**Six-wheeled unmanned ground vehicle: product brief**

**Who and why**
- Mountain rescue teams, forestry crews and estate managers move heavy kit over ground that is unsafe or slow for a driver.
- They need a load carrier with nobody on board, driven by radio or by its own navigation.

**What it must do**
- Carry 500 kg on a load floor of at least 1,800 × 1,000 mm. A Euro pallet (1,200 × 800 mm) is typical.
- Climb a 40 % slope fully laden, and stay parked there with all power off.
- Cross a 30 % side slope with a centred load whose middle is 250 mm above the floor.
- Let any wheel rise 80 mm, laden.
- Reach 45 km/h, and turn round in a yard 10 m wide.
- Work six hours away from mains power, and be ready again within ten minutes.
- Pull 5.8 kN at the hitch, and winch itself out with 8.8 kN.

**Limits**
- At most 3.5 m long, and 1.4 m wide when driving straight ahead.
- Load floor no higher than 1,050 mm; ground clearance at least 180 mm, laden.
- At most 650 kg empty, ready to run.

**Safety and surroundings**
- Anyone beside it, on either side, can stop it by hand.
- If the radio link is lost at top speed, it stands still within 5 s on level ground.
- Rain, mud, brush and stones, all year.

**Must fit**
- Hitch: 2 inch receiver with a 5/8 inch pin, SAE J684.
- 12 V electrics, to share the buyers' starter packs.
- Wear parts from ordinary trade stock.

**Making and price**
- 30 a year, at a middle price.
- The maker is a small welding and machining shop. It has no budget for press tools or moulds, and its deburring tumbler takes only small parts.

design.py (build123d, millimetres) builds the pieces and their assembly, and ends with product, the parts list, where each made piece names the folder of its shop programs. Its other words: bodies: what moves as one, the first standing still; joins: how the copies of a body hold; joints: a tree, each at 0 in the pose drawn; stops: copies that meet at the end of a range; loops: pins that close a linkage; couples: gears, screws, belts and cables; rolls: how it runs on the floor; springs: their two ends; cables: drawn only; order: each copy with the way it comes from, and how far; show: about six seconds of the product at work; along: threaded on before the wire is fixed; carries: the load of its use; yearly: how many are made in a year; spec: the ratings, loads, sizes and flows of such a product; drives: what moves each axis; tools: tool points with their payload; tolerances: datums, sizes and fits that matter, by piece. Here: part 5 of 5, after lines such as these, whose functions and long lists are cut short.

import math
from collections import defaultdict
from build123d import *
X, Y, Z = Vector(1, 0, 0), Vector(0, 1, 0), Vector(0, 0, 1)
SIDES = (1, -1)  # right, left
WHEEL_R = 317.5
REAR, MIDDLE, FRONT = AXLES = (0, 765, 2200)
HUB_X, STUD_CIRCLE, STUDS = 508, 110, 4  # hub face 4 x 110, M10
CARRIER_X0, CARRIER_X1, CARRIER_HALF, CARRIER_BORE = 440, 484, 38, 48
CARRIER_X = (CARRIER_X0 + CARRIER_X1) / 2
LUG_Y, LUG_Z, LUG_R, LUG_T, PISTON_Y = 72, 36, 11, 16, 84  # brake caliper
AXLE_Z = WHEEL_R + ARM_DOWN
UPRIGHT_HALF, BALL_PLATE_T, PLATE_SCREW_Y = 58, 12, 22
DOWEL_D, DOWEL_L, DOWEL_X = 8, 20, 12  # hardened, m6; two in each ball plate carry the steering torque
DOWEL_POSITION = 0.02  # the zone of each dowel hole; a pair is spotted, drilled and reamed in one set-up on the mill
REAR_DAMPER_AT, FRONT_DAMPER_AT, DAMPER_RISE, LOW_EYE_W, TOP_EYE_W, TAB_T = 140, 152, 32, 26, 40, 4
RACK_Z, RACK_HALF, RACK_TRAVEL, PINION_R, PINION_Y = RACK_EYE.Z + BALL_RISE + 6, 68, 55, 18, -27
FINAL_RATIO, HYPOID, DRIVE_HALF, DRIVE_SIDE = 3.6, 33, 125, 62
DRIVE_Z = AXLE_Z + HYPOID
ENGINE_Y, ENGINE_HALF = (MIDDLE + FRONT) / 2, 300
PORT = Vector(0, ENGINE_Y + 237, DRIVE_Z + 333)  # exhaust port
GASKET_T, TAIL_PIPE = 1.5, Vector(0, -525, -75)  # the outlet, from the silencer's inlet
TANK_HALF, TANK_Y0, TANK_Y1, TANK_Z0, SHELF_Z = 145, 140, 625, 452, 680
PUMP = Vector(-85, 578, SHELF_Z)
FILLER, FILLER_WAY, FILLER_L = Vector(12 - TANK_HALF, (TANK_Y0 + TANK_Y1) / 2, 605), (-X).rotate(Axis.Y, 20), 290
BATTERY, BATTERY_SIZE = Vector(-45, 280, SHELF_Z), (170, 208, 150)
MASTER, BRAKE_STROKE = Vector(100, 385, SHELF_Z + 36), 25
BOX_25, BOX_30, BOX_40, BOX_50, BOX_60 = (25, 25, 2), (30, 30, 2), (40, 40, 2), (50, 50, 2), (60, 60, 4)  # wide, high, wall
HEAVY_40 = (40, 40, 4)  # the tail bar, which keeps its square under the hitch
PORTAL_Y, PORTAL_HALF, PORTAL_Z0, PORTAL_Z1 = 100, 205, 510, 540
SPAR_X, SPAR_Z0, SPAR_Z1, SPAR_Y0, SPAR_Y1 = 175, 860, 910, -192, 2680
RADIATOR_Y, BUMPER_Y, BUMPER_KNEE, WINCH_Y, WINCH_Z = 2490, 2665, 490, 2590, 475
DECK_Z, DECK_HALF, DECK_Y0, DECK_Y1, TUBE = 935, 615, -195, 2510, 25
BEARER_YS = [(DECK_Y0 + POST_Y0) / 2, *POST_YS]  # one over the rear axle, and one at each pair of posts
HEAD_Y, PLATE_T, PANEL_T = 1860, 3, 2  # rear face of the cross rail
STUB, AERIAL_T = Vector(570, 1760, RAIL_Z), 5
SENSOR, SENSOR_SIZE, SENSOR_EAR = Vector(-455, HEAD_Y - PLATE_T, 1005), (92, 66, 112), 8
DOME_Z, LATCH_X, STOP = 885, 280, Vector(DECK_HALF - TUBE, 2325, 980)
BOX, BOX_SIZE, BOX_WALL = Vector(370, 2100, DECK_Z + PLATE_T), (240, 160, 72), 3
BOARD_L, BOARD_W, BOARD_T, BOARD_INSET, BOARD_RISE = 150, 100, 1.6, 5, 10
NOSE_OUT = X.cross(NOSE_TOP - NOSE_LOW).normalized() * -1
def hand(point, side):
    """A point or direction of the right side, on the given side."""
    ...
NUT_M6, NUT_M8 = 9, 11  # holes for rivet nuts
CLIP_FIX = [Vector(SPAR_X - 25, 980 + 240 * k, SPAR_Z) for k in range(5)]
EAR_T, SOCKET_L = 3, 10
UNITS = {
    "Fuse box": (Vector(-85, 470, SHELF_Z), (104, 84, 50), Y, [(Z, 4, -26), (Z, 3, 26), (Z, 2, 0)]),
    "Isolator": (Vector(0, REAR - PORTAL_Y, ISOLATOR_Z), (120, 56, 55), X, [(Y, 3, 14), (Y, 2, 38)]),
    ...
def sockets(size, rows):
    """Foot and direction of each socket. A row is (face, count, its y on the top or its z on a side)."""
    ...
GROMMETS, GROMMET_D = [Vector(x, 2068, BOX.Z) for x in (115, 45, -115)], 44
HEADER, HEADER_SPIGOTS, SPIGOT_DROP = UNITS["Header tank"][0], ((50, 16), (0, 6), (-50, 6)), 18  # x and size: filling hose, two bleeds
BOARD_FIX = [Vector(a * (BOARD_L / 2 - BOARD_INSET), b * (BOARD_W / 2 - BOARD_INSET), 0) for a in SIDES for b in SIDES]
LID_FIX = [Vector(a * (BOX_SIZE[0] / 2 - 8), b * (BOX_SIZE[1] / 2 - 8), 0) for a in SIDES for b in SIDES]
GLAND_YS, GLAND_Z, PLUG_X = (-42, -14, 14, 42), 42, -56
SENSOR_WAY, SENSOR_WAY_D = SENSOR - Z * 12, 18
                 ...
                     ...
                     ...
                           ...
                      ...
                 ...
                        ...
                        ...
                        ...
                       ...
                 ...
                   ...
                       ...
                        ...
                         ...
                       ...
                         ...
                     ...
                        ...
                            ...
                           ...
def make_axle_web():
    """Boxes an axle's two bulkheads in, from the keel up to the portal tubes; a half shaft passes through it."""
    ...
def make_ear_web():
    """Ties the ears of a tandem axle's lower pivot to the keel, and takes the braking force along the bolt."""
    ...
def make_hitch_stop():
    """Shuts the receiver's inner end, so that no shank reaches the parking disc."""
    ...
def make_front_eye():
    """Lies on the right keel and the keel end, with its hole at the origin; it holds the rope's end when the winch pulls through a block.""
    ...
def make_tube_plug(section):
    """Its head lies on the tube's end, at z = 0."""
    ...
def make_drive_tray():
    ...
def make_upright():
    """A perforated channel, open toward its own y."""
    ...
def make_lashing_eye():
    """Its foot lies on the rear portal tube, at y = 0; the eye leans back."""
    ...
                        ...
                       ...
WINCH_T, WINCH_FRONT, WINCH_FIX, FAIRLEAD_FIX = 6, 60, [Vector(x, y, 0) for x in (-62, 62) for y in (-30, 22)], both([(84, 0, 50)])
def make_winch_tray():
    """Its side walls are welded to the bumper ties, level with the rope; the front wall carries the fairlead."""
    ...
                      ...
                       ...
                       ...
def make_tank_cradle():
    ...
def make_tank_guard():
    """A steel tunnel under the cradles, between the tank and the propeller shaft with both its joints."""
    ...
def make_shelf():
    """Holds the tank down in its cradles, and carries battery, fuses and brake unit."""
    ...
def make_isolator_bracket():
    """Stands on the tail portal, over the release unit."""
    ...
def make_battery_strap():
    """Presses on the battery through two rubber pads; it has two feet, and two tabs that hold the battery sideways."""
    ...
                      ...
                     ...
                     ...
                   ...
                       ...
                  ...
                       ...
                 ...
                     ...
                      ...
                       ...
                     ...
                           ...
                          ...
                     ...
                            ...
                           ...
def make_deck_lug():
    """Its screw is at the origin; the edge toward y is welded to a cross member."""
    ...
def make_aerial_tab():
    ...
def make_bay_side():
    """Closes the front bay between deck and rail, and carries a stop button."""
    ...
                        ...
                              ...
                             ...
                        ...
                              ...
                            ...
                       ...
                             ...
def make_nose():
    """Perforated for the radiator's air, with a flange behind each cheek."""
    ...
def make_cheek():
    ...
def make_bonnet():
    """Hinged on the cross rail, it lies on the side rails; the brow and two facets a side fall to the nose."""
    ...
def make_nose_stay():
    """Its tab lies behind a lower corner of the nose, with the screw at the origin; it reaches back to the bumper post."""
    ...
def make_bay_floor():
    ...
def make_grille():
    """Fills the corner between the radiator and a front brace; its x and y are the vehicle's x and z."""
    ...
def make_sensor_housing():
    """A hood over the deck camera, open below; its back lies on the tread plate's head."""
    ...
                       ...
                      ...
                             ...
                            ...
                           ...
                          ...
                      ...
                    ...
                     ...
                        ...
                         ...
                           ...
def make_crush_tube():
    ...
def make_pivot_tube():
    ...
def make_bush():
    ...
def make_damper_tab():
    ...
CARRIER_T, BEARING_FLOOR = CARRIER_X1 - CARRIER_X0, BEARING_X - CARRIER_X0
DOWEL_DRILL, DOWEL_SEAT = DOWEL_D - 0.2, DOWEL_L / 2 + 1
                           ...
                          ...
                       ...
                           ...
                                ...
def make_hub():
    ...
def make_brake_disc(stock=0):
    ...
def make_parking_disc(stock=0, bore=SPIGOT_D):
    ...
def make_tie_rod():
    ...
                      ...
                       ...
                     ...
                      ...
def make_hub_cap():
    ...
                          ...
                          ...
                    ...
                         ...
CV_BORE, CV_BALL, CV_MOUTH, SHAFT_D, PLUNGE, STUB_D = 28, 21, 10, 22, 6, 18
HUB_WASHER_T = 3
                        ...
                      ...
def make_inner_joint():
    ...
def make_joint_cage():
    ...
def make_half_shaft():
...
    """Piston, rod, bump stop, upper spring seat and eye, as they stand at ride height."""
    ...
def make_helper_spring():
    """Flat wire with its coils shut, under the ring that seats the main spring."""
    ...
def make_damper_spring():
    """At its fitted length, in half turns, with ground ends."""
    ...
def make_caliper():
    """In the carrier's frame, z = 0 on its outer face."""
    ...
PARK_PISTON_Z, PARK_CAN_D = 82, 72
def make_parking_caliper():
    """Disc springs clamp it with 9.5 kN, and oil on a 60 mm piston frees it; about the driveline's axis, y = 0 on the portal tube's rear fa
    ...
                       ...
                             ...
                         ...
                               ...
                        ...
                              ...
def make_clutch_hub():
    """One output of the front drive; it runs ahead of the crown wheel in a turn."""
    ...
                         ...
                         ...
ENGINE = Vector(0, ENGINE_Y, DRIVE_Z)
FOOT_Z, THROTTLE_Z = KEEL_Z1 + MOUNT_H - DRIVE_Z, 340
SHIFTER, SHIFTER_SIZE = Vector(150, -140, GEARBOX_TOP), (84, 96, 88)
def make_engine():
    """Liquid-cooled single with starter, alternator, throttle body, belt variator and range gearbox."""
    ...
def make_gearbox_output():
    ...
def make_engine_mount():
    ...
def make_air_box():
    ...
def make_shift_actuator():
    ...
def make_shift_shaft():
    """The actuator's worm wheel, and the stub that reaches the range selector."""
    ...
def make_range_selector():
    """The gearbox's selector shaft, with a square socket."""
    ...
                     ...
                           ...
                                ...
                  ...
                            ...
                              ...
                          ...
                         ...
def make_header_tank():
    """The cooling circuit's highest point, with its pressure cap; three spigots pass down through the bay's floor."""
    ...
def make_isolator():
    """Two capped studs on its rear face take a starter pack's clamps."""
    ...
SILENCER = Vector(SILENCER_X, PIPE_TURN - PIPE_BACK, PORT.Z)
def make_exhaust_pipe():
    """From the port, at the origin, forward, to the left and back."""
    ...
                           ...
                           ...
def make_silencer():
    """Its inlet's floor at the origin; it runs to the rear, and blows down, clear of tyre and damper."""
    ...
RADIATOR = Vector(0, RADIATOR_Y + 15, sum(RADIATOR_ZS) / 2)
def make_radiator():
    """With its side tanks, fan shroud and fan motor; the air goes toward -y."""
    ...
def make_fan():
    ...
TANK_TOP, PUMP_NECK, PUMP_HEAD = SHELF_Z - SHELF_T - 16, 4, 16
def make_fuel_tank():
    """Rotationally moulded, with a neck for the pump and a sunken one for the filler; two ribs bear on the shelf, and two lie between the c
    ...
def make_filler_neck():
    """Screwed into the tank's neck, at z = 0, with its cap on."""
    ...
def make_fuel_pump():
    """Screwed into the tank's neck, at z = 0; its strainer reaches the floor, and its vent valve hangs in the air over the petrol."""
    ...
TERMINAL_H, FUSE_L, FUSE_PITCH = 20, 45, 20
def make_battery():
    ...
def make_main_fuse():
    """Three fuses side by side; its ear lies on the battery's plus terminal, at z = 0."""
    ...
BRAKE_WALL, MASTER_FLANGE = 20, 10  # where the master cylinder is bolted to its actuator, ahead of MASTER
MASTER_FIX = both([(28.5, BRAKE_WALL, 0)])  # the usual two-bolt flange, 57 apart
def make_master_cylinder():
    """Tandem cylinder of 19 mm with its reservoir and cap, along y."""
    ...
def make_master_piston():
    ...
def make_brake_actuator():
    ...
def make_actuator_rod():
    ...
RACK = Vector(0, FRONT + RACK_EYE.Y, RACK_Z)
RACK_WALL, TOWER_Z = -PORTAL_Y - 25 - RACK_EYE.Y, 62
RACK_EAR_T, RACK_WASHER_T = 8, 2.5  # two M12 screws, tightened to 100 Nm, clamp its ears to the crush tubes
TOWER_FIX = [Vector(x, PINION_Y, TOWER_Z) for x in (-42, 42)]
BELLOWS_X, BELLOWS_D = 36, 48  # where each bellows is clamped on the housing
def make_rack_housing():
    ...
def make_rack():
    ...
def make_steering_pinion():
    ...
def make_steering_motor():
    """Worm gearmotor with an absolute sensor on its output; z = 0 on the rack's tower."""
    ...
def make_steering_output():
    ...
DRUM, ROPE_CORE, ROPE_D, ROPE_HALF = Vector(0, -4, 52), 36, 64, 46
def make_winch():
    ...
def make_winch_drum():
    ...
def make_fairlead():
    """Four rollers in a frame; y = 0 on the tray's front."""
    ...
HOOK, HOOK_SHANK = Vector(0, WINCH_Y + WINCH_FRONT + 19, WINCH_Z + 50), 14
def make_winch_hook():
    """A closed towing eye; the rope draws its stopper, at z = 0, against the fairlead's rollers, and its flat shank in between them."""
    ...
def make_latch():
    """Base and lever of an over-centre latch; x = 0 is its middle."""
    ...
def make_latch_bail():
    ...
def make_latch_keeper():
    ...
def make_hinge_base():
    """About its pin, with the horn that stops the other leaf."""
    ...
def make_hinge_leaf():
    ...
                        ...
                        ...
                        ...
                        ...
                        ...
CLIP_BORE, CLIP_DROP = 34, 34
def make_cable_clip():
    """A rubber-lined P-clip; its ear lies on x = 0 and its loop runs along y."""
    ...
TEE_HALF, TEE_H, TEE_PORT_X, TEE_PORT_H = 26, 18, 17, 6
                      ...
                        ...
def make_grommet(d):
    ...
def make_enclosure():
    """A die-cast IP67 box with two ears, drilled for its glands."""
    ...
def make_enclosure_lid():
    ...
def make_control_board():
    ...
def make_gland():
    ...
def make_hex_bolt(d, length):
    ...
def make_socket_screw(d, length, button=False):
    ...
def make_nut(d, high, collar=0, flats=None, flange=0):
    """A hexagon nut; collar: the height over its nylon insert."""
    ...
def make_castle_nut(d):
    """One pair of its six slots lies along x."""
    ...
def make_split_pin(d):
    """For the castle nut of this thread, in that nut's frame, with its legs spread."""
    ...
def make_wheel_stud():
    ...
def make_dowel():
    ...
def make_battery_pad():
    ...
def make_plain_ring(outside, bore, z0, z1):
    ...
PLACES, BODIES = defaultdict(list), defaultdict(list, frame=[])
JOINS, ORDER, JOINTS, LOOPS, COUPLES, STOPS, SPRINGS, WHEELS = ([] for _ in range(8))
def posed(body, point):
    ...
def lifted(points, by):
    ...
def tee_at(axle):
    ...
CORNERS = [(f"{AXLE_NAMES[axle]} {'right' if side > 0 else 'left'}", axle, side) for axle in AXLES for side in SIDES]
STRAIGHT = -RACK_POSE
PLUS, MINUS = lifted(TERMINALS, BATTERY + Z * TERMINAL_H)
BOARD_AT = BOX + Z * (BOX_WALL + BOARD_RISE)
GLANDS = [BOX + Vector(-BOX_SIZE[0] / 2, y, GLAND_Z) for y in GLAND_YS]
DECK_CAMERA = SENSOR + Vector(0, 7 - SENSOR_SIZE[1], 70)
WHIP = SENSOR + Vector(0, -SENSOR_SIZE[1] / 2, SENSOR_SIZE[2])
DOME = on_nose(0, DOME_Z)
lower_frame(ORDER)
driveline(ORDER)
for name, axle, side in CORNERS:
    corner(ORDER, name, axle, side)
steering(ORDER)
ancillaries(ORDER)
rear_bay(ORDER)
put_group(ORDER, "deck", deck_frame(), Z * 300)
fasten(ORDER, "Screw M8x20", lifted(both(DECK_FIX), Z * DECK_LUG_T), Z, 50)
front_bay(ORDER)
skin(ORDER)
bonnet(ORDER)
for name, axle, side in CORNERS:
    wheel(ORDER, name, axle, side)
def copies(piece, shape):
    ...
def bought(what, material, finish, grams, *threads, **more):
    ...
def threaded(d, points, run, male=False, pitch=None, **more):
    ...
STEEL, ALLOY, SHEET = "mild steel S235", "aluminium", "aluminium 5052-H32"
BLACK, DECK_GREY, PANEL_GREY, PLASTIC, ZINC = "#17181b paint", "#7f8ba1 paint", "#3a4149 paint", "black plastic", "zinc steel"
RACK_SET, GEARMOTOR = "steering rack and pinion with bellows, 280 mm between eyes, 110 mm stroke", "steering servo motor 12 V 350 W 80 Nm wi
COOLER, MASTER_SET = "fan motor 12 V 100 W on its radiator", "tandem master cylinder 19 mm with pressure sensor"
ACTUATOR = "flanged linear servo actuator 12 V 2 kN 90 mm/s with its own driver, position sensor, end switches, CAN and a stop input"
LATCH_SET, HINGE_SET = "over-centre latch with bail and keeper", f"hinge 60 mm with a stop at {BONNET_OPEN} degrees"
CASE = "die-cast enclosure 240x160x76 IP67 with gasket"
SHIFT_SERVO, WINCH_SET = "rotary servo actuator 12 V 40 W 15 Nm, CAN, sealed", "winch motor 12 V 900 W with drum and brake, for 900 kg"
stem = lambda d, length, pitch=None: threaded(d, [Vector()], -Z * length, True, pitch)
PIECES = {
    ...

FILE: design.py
    # The tank's grams include its petrol
    "Fuel tank": bought("fuel tank 27 l, filled", "HDPE", PLASTIC, 23500, threaded(50, [PUMP + Z * PUMP_NECK], -Z * 20, pitch=3),
        threaded(50, [FILLER], -FILLER_WAY * 20, pitch=3)),
    "Filler neck": bought("filler neck with seal and sealed cap", "HDPE", PLASTIC, 240, stem(50, 18, 3)),
    "Fuel pump": bought("in-tank fuel pump 12 V 40 W 3 bar with level sender, and a fill-limit and roll-over vent valve", "acetal (POM)", "white plastic", 380, stem(50, 18, 3)),
    "Battery": bought("AGM battery 12 V 42 Ah", "ABS", "#2a2a30 plastic", 14500, threaded(6, [PLUS - BATTERY], -Z * 16)),
    "Main fuse": bought("battery terminal fuse block, 200, 125 and 60 A, with cover", "PBT-GF30", "#c0281e plastic", 160),
    "Battery pad": {"bought": "FOOT 20x5"},
    "Master cylinder": bought(MASTER_SET, ALLOY, ALLOY, 650),
    "Master piston": bought(MASTER_SET, ALLOY, "steel", 70, threaded(8, [Y * (BRAKE_WALL + 10)], -Y * 16)),
    "Brake actuator": bought(ACTUATOR, ALLOY, "#2457a8 paint", 1900, threaded(8, MASTER_FIX, Y * 20)),
    "Actuator rod": bought(ACTUATOR, "steel", "chrome", 200, threaded(8, [Y * (BRAKE_WALL - 3)], Y * 13, True)),
    "Rack housing": bought(RACK_SET, ALLOY, ALLOY, 1200, threaded(8, TOWER_FIX, -Z * 14)),
    "Rack": bought(RACK_SET, "steel", "steel", 950),
    "Steering pinion": bought(RACK_SET, "steel", "steel", 380),
    "Steering motor": bought(GEARMOTOR, ALLOY, BLACK, 4300),
    "Steering output": bought(GEARMOTOR, "steel", "steel", 600),
    "Winch": bought(WINCH_SET, "steel", "#303236 paint", 5200, threaded(8, WINCH_FIX, Z * 18)),
    "Winch drum": bought(WINCH_SET, "steel", ZINC, 900),
    "Winch rope": bought("winch rope 5 mm x 9 m", "polyethylene cord", "#a8322a plastic", 160),
    "Winch hook": bought("closed towing eye with stopper, spliced on the rope", ALLOY, "#a8322a paint", 80),
    "Fairlead": bought("roller fairlead", "steel", ZINC, 1200),
    "Fuse box": bought("sealed fuse and relay box 12 V 150 A", "PBT-GF30", PLASTIC, 400),
    "Isolator": bought("sealed box with a two-pole battery isolator switch 12 V 275 A and two capped studs for a starter pack", "PBT-GF30", "#c0281e plastic", 450),
    "Stop contactor": bought("sealed box of two 12 V 100 A contactors in series, with mirror contacts, run and park relays and three fused outlets", "PBT-GF30", PLASTIC, 450),
    "Stop receiver": bought("radio stop receiver 12 V 4 W IP67, PL d, two channels, with instant and delayed outputs and a CAN watchdog", ALLOY, "#d8b21e paint", 600),
    "Navigation computer": bought("fanless navigation computer 12 V 40 W IP67 with satellite and inertial unit", ALLOY, BLACK, 2400),
    "Radio": bought("radio and cellular modem 12 V 15 W IP67", ALLOY, BLACK, 700),
    "Steering driver": bought("motor driver 12 V 60 A, CAN, IP67", ALLOY, ALLOY, 550),
    "Engine controller": bought("engine controller 12 V, CAN, IP67", ALLOY, ALLOY, 500),
    "Enclosure": bought(CASE, ALLOY, BLACK, 850, threaded(4, lifted(LID_FIX, Z * BOX_SIZE[2]), -Z * 14), threaded(3, lifted(BOARD_FIX, BOARD_AT - BOX), -Z * 9)),
    "Enclosure lid": bought(CASE, ALLOY, BLACK, 400),
    "Gland": {"bought": "GLAND M16"},
    "Gland nut": bought("lock nut M16x1.5", "PA6", PLASTIC, 1, threaded(16, [Vector()], Z * 5, pitch=1.5)),
    "Cable clip": bought("rubber-lined P-clip 34 mm", "steel", ZINC, 20),
    "Brake tee": bought("brake line tee, three ports M10x1", "brass", "brass", 85),
    "Brake cross": bought("brake line union, four ports M10x1", "brass", "brass", 90),
    "Tube plug 50": bought("ribbed plug for tube 50x50x2", "PP", PLASTIC, 12),
    "Tube plug 40": bought("ribbed plug for tube 40x40x2", "PP", PLASTIC, 8),
    "Tail bar plug": bought("ribbed plug for tube 40x40x4", "PP", PLASTIC, 8),
    "Small grommet": bought("grommet 18 mm", "rubber EPDM", "black rubber", 2),
    "Grommet": bought("grommet 44 mm", "rubber EPDM", "black rubber", 6),
    "Latch": bought(LATCH_SET, "stainless steel 304", "stainless steel", 35),
    "Latch bail": bought(LATCH_SET, "stainless steel 304", "stainless steel", 7),
    "Latch keeper": bought(LATCH_SET, "stainless steel 304", "stainless steel", 12),
    "Hinge base": bought(HINGE_SET, "stainless steel 304", "stainless steel", 65),
    "Hinge leaf": bought(HINGE_SET, "stainless steel 304", "stainless steel", 62),
    "Camera dome": bought("dome camera 12 V 5 W IP67", "PC", "#2c2c30 plastic", 380, stem(12, 14)),
    "Deck camera": bought("bolt camera 12 V 2 W IP67", ALLOY, PLASTIC, 40, stem(12, 26)),
    "Stub aerial": bought("helical satellite navigation aerial", "ASA", PLASTIC, 45, stem(16, 16)),
    "Whip aerial": bought("whip aerial", "TPU", PLASTIC, 20, stem(8, 12)),
    "Stop button": bought("mushroom stop button 22 mm, two NC contacts 6 A, IP67", "PA6", "#d0281e plastic", 70, stem(22, 14, 1.5)),
    "Panel nut M12": bought("panel nut M12", "PA6", PLASTIC, 1, threaded(12, [Vector()], Z * 6)),
    "Panel nut M22": bought("panel nut M22x1.5", "PA6", PLASTIC, 4, threaded(22, [Vector()], Z * 6, pitch=1.5)),
    "Rivet nut M6": bought("rivet nut M6, flush head", "steel", ZINC, 4, threaded(6, [Vector()], -Z * 14)),
    "Rivet nut M8": bought("rivet nut M8, flush head", "steel", ZINC, 6, threaded(8, [Vector()], -Z * 16)),
    "Dowel": bought(f"hardened dowel pin ISO 8734 A, {DOWEL_D} m6 x {DOWEL_L}", "bearing steel 100Cr6", "steel", 8),
    **{f"Bolt M{d}x{length}": bought(f"hexagon bolt with plain shank, ISO 4014, M{d}x{length}, 10.9", "steel", ZINC, grams, threaded(d, [-Z * length], Z * thread, True))
        for d, length, thread, grams in ((12, 220, 49, 205), (12, 140, 36, 135), (12, 80, 30, 85), (10, 65, 26, 50), (10, 50, 26, 41))},
    # Screws that have no lock nut go in with thread locker.
    **{name: {"bought": standard, "finish": ZINC} for name, standard in {
        "Bolt M10x25": "ISO4017 M10x25", "Screw M10x20": "ISO4762 M10x20", "Screw M10x16": "ISO4762 M10x16", "Button screw M8x12": "ISO7380 M8x12",
        "Screw M12x80": "ISO4762 M12x80", "Washer M12": "ISO7089 M12",
        "Screw M10x30": "ISO4762 M10x30", "Screw M8x25": "ISO4762 M8x25", "Screw M8x20": "ISO4762 M8x20", "Screw M8x12": "ISO4762 M8x12",
        "Screw M6x16": "ISO7380 M6x16", "Screw M4x20": "ISO4762 M4x20", "Screw M4x16": "ISO4762 M4x16", "Washer M4": "ISO7089 M4", "Screw M4x12": "ISO7380 M4x12", "Screw M3x8": "ISO4762 M3x8",
        "Lock nut M12": "ISO7040 M12", "Lock nut M10": "ISO7040 M10", "Lock nut M8": "ISO7040 M8",
        "Lock nut M6": "ISO7040 M6", "Lock nut M4": "ISO10511 M4", "Thin nut M16": "ISO4035 M16", "Thin nut M12": "ISO4035 M12", "Thin nut M8": "ISO4035 M8"}.items()},
}

if __name__ == "__main__":
    assembly = Compound(children=[
        *copies("Keel", make_keel()),  # Keel
        *copies("Drive tray", make_drive_tray()),  # Drive tray
        *copies("Keel end", make_keel_end()),  # Keel end
        *copies("Tail bar", make_tail_bar()),  # Tail bar
        *copies("Hitch receiver", make_hitch_receiver()),  # Hitch receiver
        *copies("Hitch stop", make_hitch_stop()),  # Hitch stop
        *copies("Front eye", make_front_eye()),  # Front eye
        *copies("Outrigger", make_outrigger()),  # Outrigger
        *copies("Sill", make_sill()),  # Sill
        *copies("Tandem bulkhead", make_tandem_bulkhead()),  # Tandem bulkhead
        *copies("Portal tube", make_portal_tube()),  # Portal tube
        *copies("Tail portal", make_tail_portal()),  # Tail portal
        *copies("Rack portal", make_rack_portal()),  # Rack portal
        *copies("Crush tube", make_crush_tube()),  # Crush tube
        *copies("Upright", make_upright()),  # Upright
        *copies("Axle web", make_axle_web()),  # Axle web
        *copies("Ear web", make_ear_web()),  # Ear web
        *copies("Front bulkhead", make_front_bulkhead()),  # Front bulkhead
        *copies("Lashing eye", make_lashing_eye()),  # Lashing eye
        *copies("Tandem tie", make_tandem_tie()),  # Tandem tie
        *copies("Spar", make_spar()),  # Spar
        *copies("Knee brace", make_knee_brace()),  # Knee brace
        *copies("Bumper post", make_bumper_post()),  # Bumper post
        *copies("Bumper strut", make_bumper_strut()),  # Bumper strut
        *copies("Nose stay", make_nose_stay()),  # Nose stay
        *copies("Bumper tie", make_bumper_tie()),  # Bumper tie
        *copies("Bridge", make_bridge()),  # Bridge
        *copies("Tandem yoke", make_tandem_yoke()),  # Tandem yoke
        *copies("Front yoke", make_front_yoke()),  # Front yoke
        *copies("Radiator bar", make_radiator_bar()),  # Radiator bar
        *copies("Deck arm", make_deck_arm()),  # Deck arm
        *copies("Front brace", make_front_brace()),  # Front brace
        *copies("Winch tray", make_winch_tray()),  # Winch tray
        *copies("Rivet nut M6", make_plain_ring(NUT_M6, 6, -14, 0)),  # Rivet nut M6
        *copies("Rivet nut M8", make_plain_ring(NUT_M8, 8, -16, 0)),  # Rivet nut M8
        *copies("Tube plug 50", make_tube_plug(BOX_50)),  # Tube plug 50
        *copies("Tube plug 40", make_tube_plug(BOX_40)),  # Tube plug 40
        *copies("Tail bar plug", make_tube_plug(HEAVY_40)),  # Tail bar plug
        *copies("Tandem drive case", make_drive_case()),  # Tandem drive case
        *copies("Tandem pinion shaft", make_pinion_shaft()),  # Tandem pinion shaft
        *copies("Tandem crown wheel", make_crown_wheel()),  # Tandem crown wheel
        *copies("Bolt M10x25", make_hex_bolt(10, 25)),  # Bolt M10x25
        *copies("Front drive case", make_front_drive_case()),  # Front drive case
        *copies("Front pinion shaft", make_front_pinion_shaft()),  # Front pinion shaft
        *copies("Front crown wheel", make_front_crown_wheel()),  # Front crown wheel
        *copies("Clutch hub", make_clutch_hub()),  # Clutch hub
        *copies("Tandem shaft", make_tandem_shaft()),  # Tandem shaft
        *copies("Screw M10x20", make_socket_screw(10, 20)),  # Screw M10x20
        *copies("Screw M8x20", make_socket_screw(8, 20)),  # Screw M8x20
        *copies("Parking disc", make_parking_disc()),  # Parking disc
        *copies("Parking caliper", make_parking_caliper()),  # Parking caliper
        *copies("Screw M10x16", make_socket_screw(10, 16)),  # Screw M10x16
        *copies("Bolt M12x80", make_hex_bolt(12, 80)),  # Bolt M12x80
        *copies("Screw M8x12", make_socket_screw(8, 12)),  # Screw M8x12
        *copies("Tandem carrier", make_tandem_carrier()),  # Tandem carrier
        *copies("Bearing inner ring", make_bearing_inner()),  # Bearing inner ring
        *copies("Bearing outer ring", make_bearing_outer()),  # Bearing outer ring
        *copies("Circlip", make_circlip()),  # Circlip
        *copies("Hub", make_hub()),  # Hub
        *copies("Brake disc", make_brake_disc()),  # Brake disc
        *copies("Wheel stud", make_wheel_stud()),  # Wheel stud
        *copies("Button screw M8x12", make_socket_screw(8, 12, button=True)),  # Button screw M8x12
        *copies("Caliper", make_caliper()),  # Caliper
        *copies("Screw M8x25", make_socket_screw(8, 25)),  # Screw M8x25
        *copies("Pivot tube", make_pivot_tube()),  # Pivot tube
        *copies("Tandem leg", make_tandem_leg()),  # Tandem leg
        *copies("Tandem arm brace", make_tandem_arm_brace()),  # Tandem arm brace
        *copies("Arm eye", make_arm_eye()),  # Arm eye
        *copies("Bush", make_bush()),  # Bush
        *copies("Long sleeve", make_long_sleeve()),  # Long sleeve
        *copies("Short sleeve", make_short_sleeve()),  # Short sleeve
        *copies("Damper tab", make_damper_tab()),  # Damper tab
        *copies("Tandem leg rib", make_tandem_leg_rib()),  # Tandem leg rib
        *copies("Brace rib", make_brace_rib()),  # Brace rib
        *copies("Inner joint", make_inner_joint()),  # Inner joint
        *copies("Joint cage", make_joint_cage()),  # Joint cage
        *copies("Half shaft", make_half_shaft()),  # Half shaft
        *copies("Outer joint", make_outer_joint()),  # Outer joint
        *copies("Snap ring", make_snap_ring()),  # Snap ring
        *copies("Bolt M12x220", make_hex_bolt(12, 220)),  # Bolt M12x220
        *copies("Lock nut M12", make_nut(12, 10.8, 14.4)),  # Lock nut M12
        *copies("Bolt M12x140", make_hex_bolt(12, 140)),  # Bolt M12x140
        *copies("Hub washer", make_plain_ring(34, STUB_D + 1, 0, HUB_WASHER_T)),  # Hub washer
        *copies("Castle nut M18", make_castle_nut(STUB_D)),  # Castle nut M18
        *copies("Split pin for M18", make_split_pin(STUB_D)),  # Split pin for M18
        *copies("Tandem damper body", make_damper_body()),  # Tandem damper body
        *copies("Tandem damper rod", make_damper_rod()),  # Tandem damper rod
        *copies("Tandem damper spring", make_damper_spring()),  # Tandem damper spring
        *copies("Tandem damper helper spring", make_helper_spring()),  # Tandem damper helper spring
        *copies("Low eye sleeve", make_eye_sleeve(LOW_EYE_W)),  # Low eye sleeve
        *copies("Top eye sleeve", make_eye_sleeve(TOP_EYE_W)),  # Top eye sleeve
        *copies("Bolt M10x50", make_hex_bolt(10, 50)),  # Bolt M10x50
        *copies("Lock nut M10", make_nut(10, 8.4, 11.4)),  # Lock nut M10
        *copies("Bolt M10x65", make_hex_bolt(10, 65)),  # Bolt M10x65
        *copies("Front knuckle", make_front_knuckle()),  # Front knuckle
        *copies("Front leg", make_front_leg()),  # Front leg
        *copies("Front leg rib", make_front_leg_rib()),  # Front leg rib
        *copies("Ball cup", make_ball_cup()),  # Ball cup
        *copies("Ball socket", make_ball_socket()),  # Ball socket
        *copies("Ball stud", make_ball_stud()),  # Ball stud
        *copies("Ball boot", make_ball_boot()),  # Ball boot
        *copies("Castle nut M12", make_castle_nut(12)),  # Castle nut M12
        *copies("Split pin for M12", make_split_pin(12)),  # Split pin for M12
        *copies("Ball circlip", make_ball_circlip()),  # Ball circlip
        *copies("Dowel", make_dowel()),  # Dowel
        *copies("Ball plate", make_ball_plate()),  # Ball plate
        *copies("Screw M10x30", make_socket_screw(10, 30)),  # Screw M10x30
        *copies("Front arm brace", make_front_arm_brace()),  # Front arm brace
        *copies("Steering plate", make_steering_plate()),  # Steering plate
        *copies("Left steering plate", make_left_steering_plate()),  # Left steering plate
        *copies("Front damper body", make_damper_body()),  # Front damper body
        *copies("Front damper rod", make_damper_rod()),  # Front damper rod
        *copies("Front damper spring", make_damper_spring()),  # Front damper spring
        *copies("Front damper helper spring", make_helper_spring()),  # Front damper helper spring
        *copies("Tie rod", make_tie_rod()),  # Tie rod
        *copies("Thin nut M12", make_nut(12, 6)),  # Thin nut M12
        *copies("Rod end", make_rod_end()),  # Rod end
        *copies("Left-hand thin nut M12", make_nut(12, 6)),  # Left-hand thin nut M12
        *copies("Left-hand rod end", make_rod_end()),  # Left-hand rod end
        *copies("Rod end stud", make_rod_end_stud()),  # Rod end stud
        *copies("Rod end boot", make_rod_end_boot()),  # Rod end boot
        *copies("Rack", make_rack()),  # Rack
        *copies("Steering pinion", make_steering_pinion()),  # Steering pinion
        *copies("Rack housing", make_rack_housing()),  # Rack housing
        *copies("Washer M12", make_plain_ring(24, 13, 0, RACK_WASHER_T)),  # Washer M12
        *copies("Screw M12x80", make_socket_screw(12, 80)),  # Screw M12x80
        *copies("Steering motor", make_steering_motor()),  # Steering motor
        *copies("Steering output", make_steering_output()),  # Steering output
        *copies("Engine mount", make_engine_mount()),  # Engine mount
        *copies("Engine", make_engine()),  # Engine
        *copies("Gearbox output", make_gearbox_output()),  # Gearbox output
        *copies("Range selector", make_range_selector()),  # Range selector
        *copies("Air box", make_air_box()),  # Air box
        *copies("Shift actuator", make_shift_actuator()),  # Shift actuator
        *copies("Shift shaft", make_shift_shaft()),  # Shift shaft
        *copies("Screw M6x16", make_socket_screw(6, 16, button=True)),  # Screw M6x16
        *copies("Lock nut M8", make_nut(8, 6.8, 9.2)),  # Lock nut M8
        *copies("Engine shaft", make_engine_shaft()),  # Engine shaft
        *copies("Exhaust pipe", make_exhaust_pipe()),  # Exhaust pipe
        *copies("Exhaust flange", make_exhaust_flange()),  # Exhaust flange
        *copies("Silencer", make_silencer()),  # Silencer
        *copies("Silencer mount", make_engine_mount()),  # Silencer mount
        *copies("Exhaust gasket", make_exhaust_gasket()),  # Exhaust gasket

        *copies("Radiator", make_radiator()),  # Radiator
        *copies("Fan", make_fan()),  # Fan
        *copies("Grille", make_grille()),  # Grille
        *copies("Fairlead", make_fairlead()),  # Fairlead
        *copies("Winch drum", make_winch_drum()),  # Winch drum
        *copies("Winch", make_winch()),  # Winch
        *copies("Winch rope", make_plain_ring(ROPE_D, ROPE_CORE, -ROPE_HALF, ROPE_HALF)),  # Winch rope
        *copies("Winch hook", make_winch_hook()),  # Winch hook
        *copies("Tank cradle", make_tank_cradle()),  # Tank cradle
        *copies("Tank guard", make_tank_guard()),  # Tank guard
        *copies("Fuel tank", make_fuel_tank()),  # Fuel tank
        *copies("Shelf", make_shelf()),  # Shelf
        *copies("Fuel pump", make_fuel_pump()),  # Fuel pump
        *copies("Filler neck", make_filler_neck()),  # Filler neck
        *copies("Battery", make_battery()),  # Battery
        *copies("Battery strap", make_battery_strap()),  # Battery strap
        *copies("Battery pad", make_battery_pad()),  # Battery pad
        *copies("Main fuse", make_main_fuse()),  # Main fuse
        *copies("Fuse box", make_fuse_box()),  # Fuse box
        *copies("Isolator bracket", make_isolator_bracket()),  # Isolator bracket
        *copies("Isolator", make_isolator()),  # Isolator
        *copies("Stop contactor", make_stop_contactor()),  # Stop contactor
        *copies("Release unit", make_release_unit()),  # Release unit
        *copies("Master cylinder", make_master_cylinder()),  # Master cylinder
        *copies("Master piston", make_master_piston()),  # Master piston
        *copies("Brake actuator", make_brake_actuator()),  # Brake actuator
        *copies("Actuator rod", make_actuator_rod()),  # Actuator rod
        *copies("Brake tee", make_brake_tee()),  # Brake tee
        *copies("Brake cross", make_brake_cross()),  # Brake cross
        *copies("Cable clip", make_cable_clip()),  # Cable clip
        *copies("Deck end", make_deck_end()),  # Deck end
        *copies("Stringer", make_stringer()),  # Stringer
        *copies("Bearer", make_bearer()),  # Bearer
        *copies("Tail spine", make_tail_spine()),  # Tail spine
        *copies("Spine", make_spine()),  # Spine
        *copies("Deck lug", make_deck_lug()),  # Deck lug
        *copies("Bearer end", make_bearer_end()),  # Bearer end
        *copies("Deck edge", make_deck_edge()),  # Deck edge
        *copies("Rail post", make_rail_post()),  # Rail post
        *copies("Rail end", make_rail_end()),  # Rail end
        *copies("Rail", make_rail()),  # Rail
        *copies("Aerial tab", make_aerial_tab()),  # Aerial tab
        *copies("Bay side", make_bay_side()),  # Bay side
        *copies("Right hoop leg", make_right_hoop_leg()),  # Right hoop leg
        *copies("Right cheek bar", make_right_cheek_bar()),  # Right cheek bar
        *copies("Left hoop leg", make_left_hoop_leg()),  # Left hoop leg
        *copies("Left cheek bar", make_left_cheek_bar()),  # Left cheek bar
        *copies("Cross rail", make_cross_rail()),  # Cross rail
        *copies("Hoop bar", make_hoop_bar()),  # Hoop bar
        *copies("Nose bar", make_nose_bar()),  # Nose bar
        *copies("Stop button", make_stop_button()),  # Stop button
        *copies("Panel nut M22", make_nut(22, 6)),  # Panel nut M22
        *copies("Stub aerial", make_stub_aerial()),  # Stub aerial
        *copies("Thin nut M16", make_nut(16, 8)),  # Thin nut M16
        *copies("Bay floor", make_bay_floor()),  # Bay floor
        *copies("Grommet", make_grommet(GROMMET_D)),  # Grommet
        *copies("Navigation computer", make_navigation_computer()),  # Navigation computer
        *copies("Radio", make_radio()),  # Radio
        *copies("Stop receiver", make_stop_receiver()),  # Stop receiver
        *copies("Header tank", make_header_tank()),  # Header tank
        *copies("Steering driver", make_steering_driver()),  # Steering driver
        *copies("Engine controller", make_engine_controller()),  # Engine controller
        *copies("Enclosure", make_enclosure()),  # Enclosure
        *copies("Gland", make_gland()),  # Gland
        *copies("Gland nut", make_nut(16, 5, flats=20)),  # Gland nut
        *copies("Control board", make_control_board()),  # Control board
        *copies("Screw M3x8", make_socket_screw(3, 8)),  # Screw M3x8
        *copies("Enclosure lid", make_enclosure_lid()),  # Enclosure lid
        *copies("Screw M4x16", make_socket_screw(4, 16)),  # Screw M4x16
        *copies("Tread plate", make_tread_plate()),  # Tread plate
        *copies("Right tread plate", make_right_tread_plate()),  # Right tread plate
        *copies("Small grommet", make_grommet(SENSOR_WAY_D)),  # Small grommet
        *copies("Sensor housing", make_sensor_housing()),  # Sensor housing
        *copies("Whip aerial", make_whip_aerial()),  # Whip aerial
        *copies("Thin nut M8", make_nut(8, 4)),  # Thin nut M8
        *copies("Deck camera", make_deck_camera()),  # Deck camera
        *copies("Panel nut M12", make_nut(12, 6)),  # Panel nut M12
        *copies("Washer M4", make_plain_ring(9, 4.3, 0, 0.8)),  # Washer M4
        *copies("Screw M4x20", make_socket_screw(4, 20)),  # Screw M4x20
        *copies("Lock nut M4", make_nut(4, 3.2, 5)),  # Lock nut M4
        *copies("Rear skid", make_rear_skid()),  # Rear skid
        *copies("Belly skid", make_belly_skid()),  # Belly skid
        *copies("Front skid", make_front_skid()),  # Front skid
        *copies("Right panel", make_right_panel()),  # Right panel
        *copies("Left panel", make_left_panel()),  # Left panel
        *copies("Right tail panel", make_right_tail_panel()),  # Right tail panel
        *copies("Right front panel", make_right_front_panel()),  # Right front panel
        *copies("Left tail panel", make_left_tail_panel()),  # Left tail panel
        *copies("Left front panel", make_left_front_panel()),  # Left front panel
        *copies("Nose", make_nose()),  # Nose
        *copies("Camera dome", make_camera_dome()),  # Camera dome
        *copies("Cheek", make_cheek()),  # Cheek
        *copies("Lock nut M6", make_nut(6, 5.2, 7)),  # Lock nut M6
        *copies("Bonnet", make_bonnet()),  # Bonnet
        *copies("Latch", make_latch()),  # Latch
        *copies("Latch bail", make_latch_bail()),  # Latch bail
        *copies("Latch keeper", make_latch_keeper()),  # Latch keeper
        *copies("Hinge base", make_hinge_base()),  # Hinge base
        *copies("Hinge leaf", make_hinge_leaf()),  # Hinge leaf
        *copies("Screw M4x12", make_socket_screw(4, 12, button=True)),  # Screw M4x12
        *copies("Rear rim", make_rear_rim()),  # Rear rim
        *copies("Rear tyre", make_rear_tyre()),  # Rear tyre
        *copies("Wheel nut", make_nut(10, 10, flats=15, flange=21.8)),  # Wheel nut
        *copies("Hub cap", make_hub_cap()),  # Hub cap
        *copies("Front rim", make_front_rim()),  # Front rim
        *copies("Front tyre", make_front_tyre()),  # Front tyre
    ])

# ---------------------------------------------------------------- cables and hoses
RED, RUBBER, GREY = "#c0281e plastic", "black rubber", "grey plastic"


def cable(d, finish, *corners):
    """Runs through corners that are rounded to 3.2 d. A corner on a moving body is [body, point]."""
    corners = [(c[0], posed(*c)) if isinstance(c, list) else ("frame", Vector(c)) for c in corners]
    ways = [(b - a).normalized() for (_, a), (_, b) in zip(corners, corners[1:])]
    through = [[*corners[0], ways[0]]]
    for (body, at), before, after in zip(corners[1:], ways, ways[1:]):
        back = 3.2 * d * math.tan(math.radians(before.get_angle(after) / 2))
        through += [[body, at - before * back, before], [body, at + after * back, after]]
    return {"d": d, "finish": finish, "through": [*through, [*corners[-1], ways[-1]]]}


def out_of(unit, k, reach):
    """From a unit's socket straight out."""
    at, size, _, rows = UNITS[unit]
    foot, out = sockets(size, rows)[k]
    return [at + foot + out * (SOCKET_L + by) for by in (0, reach)]


def into(unit, k, reach):
    return out_of(unit, k, reach)[::-1]


def to_board(k):
    """Through a gland and down on to its plug."""
    plug = BOARD_AT + Vector(PLUG_X, GLAND_YS[k], BOARD_T)
    return [Vector(plug.X, plug.Y, GLANDS[k].Z), plug]


def along_spar(x, z):
    """Under the middle bridge and through the clips, at this place in the bundle."""
    lane = CLIP_FIX[0] + Vector(x - CLIP_BORE / 2 - 2, 0, z - CLIP_DROP)
    return [(x - 55, 660, 832 + z), (x - 55, 812 - x / 2, 832 + z), lane - Y * (40 + x / 2), (lane.X, CLIP_FIX[-1].Y + 35, lane.Z)]


def grommet(k, x, y, *heights):
    return [Vector(GROMMETS[k].X + x, GROMMETS[k].Y + y, z) for z in heights]


def brake_hose(name, axle, side):
    port, banjo = tee_at(axle) + Vector(TEE_HALF, 0, TEE_H / 2), Vector(CARRIER_X1 - 36, axle + PISTON_Y + 2, WHEEL_R)
    slack = [(245, axle + 62, port.Z), (245, axle + 190, 450)] if axle == FRONT else [(225, axle + 62, port.Z), (245, axle + 170, 460)]
    fixed = [port, port + X * 75, (135, axle + 62, port.Z), slack[0]]
    return cable(7, RUBBER, *(hand(p, side) for p in fixed), [name + " upper arm", hand(slack[1], side)],
        *([name + " carrier", hand(banjo - X * by, side)] for by in (120 - 60 * (axle == FRONT), 0)))


def tee_top(axle, side):
    return [tee_at(axle) + Vector(side * TEE_PORT_X, 0, z) for z in (70, TEE_H + TEE_PORT_H)]


FUSE_OUTS, EARTH = [PLUS + (-FUSE_PITCH * k, -FUSE_L, 5) for k in range(3)], MINUS - Z * 6
STARTER, ALTERNATOR, WATER_PUMP, THROTTLE = (ENGINE + p for p in ((75, 22, 226), (130, 120, 165), (160, -10, 20), (26, 18, THROTTLE_Z)))
SHIFT_PLUG, TOWER = ENGINE + SHIFTER + Z * (SHIFTER_SIZE[2] + SOCKET_L), RACK + Vector(0, PINION_Y, TOWER_Z)
WINCH_STUDS = [Vector(x, WINCH_Y - 41, WINCH_Z + 52) for x in (-95, -125)]
DOME_STEM, CAMERA_STEM = DOME - NOSE_OUT * 14, DECK_CAMERA + Y * 26
FILL, HEAD_BLEED, TOP_BLEED = (HEADER + (x, 0, -SPIGOT_DROP) for x, _ in HEADER_SPIGOTS)
PARK_PORT = Vector(0, REAR - DRIVE_HALF - 60, DRIVE_Z + PARK_PISTON_Z + PARK_CAN_D / 2)
# The tank's vent hose rises to the left spar, well above the filler's cap, and ends in the open, away from electrics and exhaust
VENT_PORT, VENT_TOP = PUMP + (-30, 0, 12), Vector(-SPAR_X, TANK_Y0 - 5, SPAR_Z0 - 6)
VENT_END = Vector(-SPAR_X - 21, VENT_TOP.Y, PORTAL_Z0 - 15)

# Rails
#   12 V starting: battery 42 Ah, fused 200 A, through one pole of the isolator; starter 120 A or winch 150 A on 35 mm2, returning by the engine's case.
#     A starter pack's plus stud lies on the battery's side of that pole, behind the 200 A fuse; its minus stud leads to the battery.
#   12 V charging: alternator 600 W on 10 mm2, fused 60 A at the battery. Opening the isolator stops the engine, and leaves the battery on the alternator.
#   12 V services: fused 125 A, through the isolator's other pole to the fuse box on 25 mm2; 114 A with all at its peak. Brake servo 20 A, fuel pump 4 A, control board 7 A.
#   12 V drives: fuse box to the two contactors in series, 100 A on 16 mm2, feed and return. Steering driver 45 A peak on 6 mm2;
#     engine controller 23 A, behind the run relay; release unit 15 A for two seconds and then 1 A, behind the park relay.
#   12 V computer: from the control board, 5.2 A, fused 7 A; the computer feeds radio and cameras. Stop receiver: from the board, fused 3 A. 5 V logic: the board's regulator, 0.3 A.
# Drivers and inputs
#   Engine (throttle, injector, coil, starter relay, speed sensor), front clutch coil, shift actuator, fan motor and the winch's solenoid: engine controller.
#   Steering motor and its angle sensor: steering driver. Brake servo: its own driver, which meters the pressure that the board asks for over CAN.
#   Run, pump and park relays: control board, by the rear loom. The parking brake has this output to itself, so it holds while the engine or the winch runs.
#   Both stop buttons, on two channels: stop receiver. It also trips on the hand transmitter's button, on loss of its link, and when the board's CAN heartbeat fails.
#   A trip opens the instant output, which feeds the run and pump relays: ignition, fuel and winch stop, and the brake servo's stop input ramps it to 0.4 g, with the steering alive.
#   After 4 s, at rest from top speed, the delayed outputs drop both contactors by a cable of their own: steering off, parking brake on. Their mirror contacts bar a restart if one has welded.
#   CAN, terminated at its ends: brake servo, control board with the stop receiver, computer, engine controller, steering driver. A TVS array guards each of the board's three CAN plugs.
#   Stub aerials and cameras: computer; whip: radio, and through its diplexer the stop receiver.
CABLES = [
    cable(10, RED, FUSE_OUTS[0], FUSE_OUTS[0] - Y * 48, *into("Isolator", 1, 60)),
    cable(10, RED, FUSE_OUTS[1], FUSE_OUTS[1] - Y * 75, *into("Isolator", 3, 40)),
    cable(10, RUBBER, EARTH + X * 9, (-56, 210, 848), (-56, 150, 848), *into("Isolator", 0, 60)),  # the starter pack's minus stud
    cable(10, RED, *out_of("Isolator", 2, 40), (112, 117, 835), (128, 420, 838), (128, 610, 838), (45, 720, 790), (45, 900, 790), (112, 1120, 790),
        (112, STARTER.Y - 14, 790), STARTER + (37, -14, 0), STARTER - Y * 14),
    cable(10, RED, *out_of("Isolator", 4, 40), (60, 87, 812), (62, 300, 812), (55, 410, 812), *into("Fuse box", 2, 72)),
    cable(10, RUBBER, EARTH - Y * 9, EARTH - Y * 80, (-145, 130, 760), (-145, 600, 760), (-50, 700, 740), (-50, 1000, 740), (-50, 1100, 540), (-50, ENGINE_Y - 275, 540)),
    cable(8, RUBBER, EARTH + Y * 9, EARTH + Y * 180, *into("Fuse box", 0, 60)),
    cable(8, RED, FUSE_OUTS[2], FUSE_OUTS[2] - Y * 62, (-135, 98, 798), (-143, 600, 790), (-20, 700, 775), (-20, 900, 775), (100, 1150, 760), (100, 1440, 760),
        (92, 1530, 720), ALTERNATOR + Z * 120, ALTERNATOR),
    cable(8, RED, *out_of("Fuse box", 3, 37), *into("Stop contactor", 1, 27)),
    cable(8, RUBBER, *out_of("Fuse box", 7, 55), *into("Stop contactor", 5, 45)),  # return
    cable(5, "yellow plastic", *out_of("Fuse box", 8, 30), *into("Stop contactor", 4, 20)),  # run and park relays, and the drives' voltage
    cable(5, GREY, *out_of("Fuse box", 4, 20), PUMP + Z * 70, PUMP + Z * (PUMP_NECK + PUMP_HEAD + SOCKET_L)),
    cable(6, RUBBER, *out_of("Fuse box", 1, 50), (-60, 400, 790), (85, 410, 796), MASTER + (0, 218, 100), MASTER + (0, 218, 72)),  # brake servo
    cable(4, GREY, MASTER + (-21, 100, 0), MASTER + (-42, 100, 0), MASTER + (-42, -30, 0), MASTER + (-18, -30, 0)),  # pressure sensor
    cable(6, RUBBER, *out_of("Stop contactor", 0, 26), (10, 408, 766), (52, 400, 735), (52, 330, 700), (52, 60, 700), *into("Release unit", 1, 50)),
    cable(5, "yellow plastic", *out_of("Stop contactor", 6, 50), (8, 580, 862), *along_spar(0, 13.5), *grommet(0, -11, -2, 875, 960), (165, 2150, 960), (165, 2280, 960),
        *into("Stop receiver", 0, 35)),  # contactor coils and mirror contacts
    cable(8, RUBBER, *out_of("Fuse box", 5, 99), *along_spar(-7, 7), *grommet(0, 0, -8, 858, GLANDS[0].Z), GLANDS[0] - X * 50, *to_board(0)),
    cable(8, GREY, *out_of("Fuse box", 6, 85), *along_spar(7, 7), *grommet(0, 6, 8, 858, GLANDS[1].Z), GLANDS[1] - X * 50, *to_board(1)),  # rear loom
    cable(8, RUBBER, *out_of("Stop contactor", 2, 60), *along_spar(-7, -7), *grommet(2, 9, -8, 835, 974), *into("Engine controller", 3, 25)),
    cable(10, RED, *out_of("Stop contactor", 3, 75), *along_spar(7, -7), *grommet(1, 8, -6, 815, 974), *into("Steering driver", 2, 25)),
    cable(10, RUBBER, *out_of("Steering driver", 0, 25), *grommet(1, -9, -4, 974, 850), TOWER + (-100, -45, 170), TOWER + (-100, -45, 93)),
    cable(5, GREY, *out_of("Steering driver", 1, 25), *grommet(1, 3, 11, 974, 800), TOWER + Z * 230, TOWER + Z * 82),  # angle sensor
    cable(10, RUBBER, *out_of("Engine controller", 0, 25), *grommet(2, -9, -6, 974, 850), (-124, 1580, 850), (-124, 1580, 720), (-75, 1580, 720)),  # engine loom
    cable(6, RUBBER, *out_of("Engine controller", 1, 25), *grommet(2, -4, 11, 974, 790), (0, 2130, 790), (0, 2300, 790), RADIATOR - Y * 130, RADIATOR - Y * 72),  # fan
    cable(6, GREY, *out_of("Engine controller", 2, 25), *grommet(2, 8, 8, 974, 875), (-10, 2000, 875), (-10, 1700, 875), (85, 1440, 830), (150, 1380, 812),
        SHIFT_PLUG + Z * 50, SHIFT_PLUG),
    cable(8, GREY, *out_of("Navigation computer", 3, 50), (-250, 2005, 1012), (150, GLANDS[2].Y, 1012), GLANDS[2] - X * 55, *to_board(2)),
    cable(6, GREY, *out_of("Navigation computer", 6, 25), (-230, 2260, 968), (-215, 2320, 968), *into("Engine controller", 4, 30)),  # CAN
    cable(6, GREY, *out_of("Engine controller", 6, 30), *into("Steering driver", 3, 50)),  # CAN
    cable(6, RUBBER, *out_of("Engine controller", 5, 60), (-110, WINCH_Y + DRUM.Y, 968), (-110, WINCH_Y + DRUM.Y, WINCH_Z + DRUM.Z + 37)),  # winch solenoid
    cable(6, GREY, *out_of("Navigation computer", 4, 35), *into("Radio", 0, 35)),
    cable(6, "yellow plastic", *out_of("Stop receiver", 1, 75), (190, 2240, GLANDS[3].Z), GLANDS[3] - X * 60, *to_board(3)),
    cable(6, "yellow plastic", *out_of("Stop receiver", 2, 40), STOP + (-110, -5, 0), STOP + (-40, -5, 0)),
    cable(3, RUBBER, *out_of("Stop receiver", 3, 45), *into("Radio", 2, 25)),
    cable(5, RUBBER, (-60, ENGINE_Y + 275, 450), (-60, 1850, 450), (-45, 2000, 448), (-45, 2110, 452), (-25, 2145, 458), (-25, FRONT - 40, AXLE_Z + 69)),  # front clutch
    cable(6, "yellow plastic", STOP + (-40, 5, 0), STOP + (-90, 5, 0), (450, 2480, 1000), (-500, 2480, 1000), hand(STOP - X * 90, -1), hand(STOP - X * 40, -1)),
    cable(6, RUBBER, *out_of("Navigation computer", 5, 55), (-255, 2300, 985), (-255, 2570, 985), DOME_STEM - NOSE_OUT * 80, DOME_STEM),
    cable(4, RUBBER, CAMERA_STEM, CAMERA_STEM + Y * 15, (SENSOR.X - 2, CAMERA_STEM.Y + 15, SENSOR_WAY.Z - 1), SENSOR_WAY + (-2, 60, -1),
        *into("Navigation computer", 1, 40)),
    cable(3, RUBBER, WHIP - Z * 12, WHIP - Z * 18, WHIP + (16, 8, -45), SENSOR_WAY + (3.5, -14, 1), SENSOR_WAY + (3.5, 60, 1), (-368, 2040, 1020),
        (-368, 2250, 1020), *into("Radio", 1, 20)),
    *(cable(5, RUBBER, *(hand(p, side) for p in (STUB - Z * 20, STUB - Z * 69, (536, 1820, 974), (536, 1930, 974))),
        *[(400, 1975, 955), (-300, 1975, 955)] * (side > 0), *into("Navigation computer", 1 + side, 70)) for side in SIDES),
    cable(10, RED, STARTER + Y * 14, STARTER + (37, 14, 0), (108, 1700, 605), (108, 2360, 605), (108, 2400, 500), WINCH_STUDS[0] - Y * 80 - Z * 20, WINCH_STUDS[0]),
    cable(10, RUBBER, (70, ENGINE_Y + 275, 480), (70, 1850, 480), (88, 1920, 605), (88, 2340, 605), (80, 2380, 490), WINCH_STUDS[1] - Y * 105 - Z * 25, WINCH_STUDS[1]),
    cable(5, "#a8322a plastic", (0, WINCH_Y + DRUM.Y + ROPE_D / 2, HOOK.Z), HOOK - Y * HOOK_SHANK),
    # fuel, coolant and brake fluid: the rear axle is one brake circuit, the middle and front axles are the other
    cable(10, RUBBER, PUMP + (0, 30, 12), PUMP + (0, 90, 12), (40, 900, 700), (99, 1150, 730), (99, 1440, 735), THROTTLE + X * 60, THROTTLE),  # on the side away from the exhaust
    cable(8, RUBBER, VENT_PORT, (VENT_TOP.X, PUMP.Y, VENT_PORT.Z), (VENT_TOP.X, PUMP.Y, VENT_TOP.Z), VENT_TOP, VENT_TOP - Z * 215, VENT_END + Z * 75, VENT_END),  # tank vent
    cable(22, RUBBER, RADIATOR + (-187, 0, 90), RADIATOR + (-187, -85, 90), (-25, 2310, 750), (-25, 2100, 750), (150, 1850, 750), (150, 1660, 750), (75, 1660, 750)),
    cable(22, RUBBER, RADIATOR + (187, 0, -70), RADIATOR + (187, -85, -70), (25, 2310, 680), (45, 1950, 680), (225, 1760, 600), WATER_PUMP + X * 80, WATER_PUMP),
    cable(22, RUBBER, FILL, FILL - Z * 110, RADIATOR + (187, -85, 20), RADIATOR + (187, 0, 20)),
    cable(9, RUBBER, TOP_BLEED, TOP_BLEED - Z * 70, RADIATOR + (-187, -65, 118), RADIATOR + (-187, 0, 118)),
    cable(9, RUBBER, HEAD_BLEED, HEAD_BLEED - Z * 90, (22, 2300, 797), (22, 2135, 790), (85, 2050, 785), (80, 1900, 778), (50, 1780, 770), (50, PORT.Y - GASKET_T, 770)),
    cable(6, RUBBER, *out_of("Release unit", 0, 43), PARK_PORT),
    cable(5, "steel", MASTER + (18, -118, 0), MASTER + (52, -118, 0), (157, 160, 700), (130, 70, 650), *tee_top(REAR, 1)),
    cable(5, "steel", MASTER + (18, -70, 0), MASTER + (45, -70, 0), (147, 630, 700), (90, 665, 660), (-17, 720, 610), *tee_top(MIDDLE, -1)),
    cable(5, "steel", *tee_top(MIDDLE, 1)[::-1], (131, 956, 837.5), (131, 1966, 837.5), (131, 2030, 700), (55, 2120, 600), *tee_top(FRONT, 1)),
    *(brake_hose(*corner) for corner in CORNERS),
    *(cable(BELLOWS_D, RUBBER, RACK + X * side * BELLOWS_X, ["rack", RACK + X * side * (RACK_HALF + RACK_TRAVEL)]) for side in SIDES),
]


def ride(*angles):
    """Arm angles of the rear, middle and front axles."""
    return {name + " suspension": angles[AXLES.index(axle)] for name, axle, _ in CORNERS}


def rolled(turns):
    return {**ride(0, 0, 0), **{name + " clutch": 0 for name, *_ in CORNERS[-2:]}, "driveline": turns * TURN, "roll": turns * CIRCUMFERENCE, "fan": turns * 720}


def dowelled(points, *datums):
    """The close sizes of a piece with pairs of dowel holes."""
    return {"general": "ISO 2768-mK", "datums": list(datums), "features": [{"at": p, "size": "H7", "position": DOWEL_POSITION, "ra": 0.8} for p in points]}


# Each pair is gauged from its own seating face and its first hole.
PLATE_DOWELS = [Vector(CARRIER_X + k * DOWEL_X, 0, 0) for k in SIDES]
KNUCKLE_DOWELS = [Vector(0, s * (UPRIGHT_HALF - DOWEL_SEAT / 2), CARRIER_T / 2 + k * DOWEL_X) for s in SIDES for k in SIDES]
TOLERANCES = {
    "Front knuckle": dowelled(KNUCKLE_DOWELS, Vector(0, UPRIGHT_HALF, CARRIER_T / 2), *KNUCKLE_DOWELS[:2]),
    **dict.fromkeys(("Ball plate", "Steering plate", "Left steering plate"), dowelled(PLATE_DOWELS, Vector(CARRIER_X, 0, -BALL_PLATE_T / 2), *PLATE_DOWELS)),
}
PAYLOAD_KG, BUMP = 500, 18
TURN, CIRCUMFERENCE = 360 * FINAL_RATIO, 2 * math.pi * WHEEL_R  # one turn of the wheels, at the driveline and on the ground
product = {
    "name": "Six-wheeled uncrewed ground vehicle",
    "yearly": 30,
    "pieces": PIECES,
    "bodies": BODIES,
    "joins": JOINS,
    "joints": JOINTS,
    "loops": LOOPS,
    "couples": COUPLES,
    "stops": STOPS,
    "springs": SPRINGS,
    "cables": CABLES,
    "order": ORDER,
    "tolerances": TOLERANCES,
    "rolls": {"along": Y, "wheels": WHEELS},
    "drives": [
        # 1,440 Nm at the wheels lifts the laden vehicle up 45 %, the peak up 58 %. Crank, variator and gears are inside the bought unit
        {"joint": "driveline", "by": ["Engine-1", "Gearbox output-1"], "rated": 400, "peak": 490, "speed": 9400, "brake": True},
        {"joint": "steering", "by": ["Steering motor-1", "Steering output-1"], "rated": 3300, "peak": 4400, "speed": 60},
        {"joint": "brake", "by": ["Brake actuator-1", "Actuator rod-1"], "rated": 2000, "peak": 2500, "speed": 90},
        {"joint": "fan", "by": ["Radiator-1", "Fan-1"], "rated": 0.25, "peak": 0.6, "speed": 16000},
        {"joint": "shift", "by": ["Shift actuator-1", "Shift shaft-1"], "rated": 10, "peak": 15, "speed": 120},
        {"joint": "winch", "by": ["Winch-1", "Winch drum-1"], "rated": 120, "peak": 180, "speed": 200, "brake": True},
    ],
    # The plates hand the load on to the bearers.
    "tools": [{"on": "Tread plate-1", "at": [0, 1000, DECK_Z + PLATE_T], "payload_kg": PAYLOAD_KG}],
    "carries": [{"on": ["Deck end-1", *(f"Bearer-{k}" for k in range(1, len(BEARER_YS)))], "newtons": round(PAYLOAD_KG * 9.81)}],
    "show": [
        {"move": {**ride(0, 0, 0), "steering": STRAIGHT, "shift": 40}, "seconds": 0.3},
        {"move": rolled(2), "seconds": 1.8, "steady": True},
        {"move": {"steering": STRAIGHT + RACK_TRAVEL, **ride(0, 0, -1)}, "seconds": 0.6},
        {"move": {"steering": STRAIGHT - RACK_TRAVEL, **ride(0, 0, -1)}, "seconds": 0.9},
        {"move": {"steering": STRAIGHT, **ride(0, 0, -BUMP)}, "seconds": 0.5},
        {"move": ride(0, -BUMP, 0), "seconds": 0.4},
        {"move": ride(-BUMP, 0, 0), "seconds": 0.4},
        {"move": rolled(3), "seconds": 1},
        {"move": {**ride(0, 0, 0), "brake": BRAKE_STROKE - 5, "shift": 0, "winch": 60}, "seconds": 0.3},
    ],
    "spec": {
        "grams": 560000,
        "volts": 12,
        "mates": [["Hub-1", f"PCD {STUD_CIRCLE}"]],
        "work": [
            {"drive": "driveline", "by": "motor", "out": "rear axle", "travel": 100, "newtons": 1000000, "rated": 400000},
            {"drive": "steering", "by": "motor", "out": "steering", "travel": 2 * RACK_TRAVEL, "newtons": 2500, "rated": 3300},
        ],
        "flows": [{"of": "exhaust gas", "bar": 0.1, "in": PORT - Y * 10, "out": SILENCER + TAIL_PIPE + Z * 10, "bore": 28}],
        "loads": [{"on": "Hitch receiver-1", "newtons": 5800, "way": -Y}, {"on": "Winch-1", "newtons": 8800, "way": Y},
            {"on": "Front eye-1", "newtons": 8800, "way": Y}],
    },
}
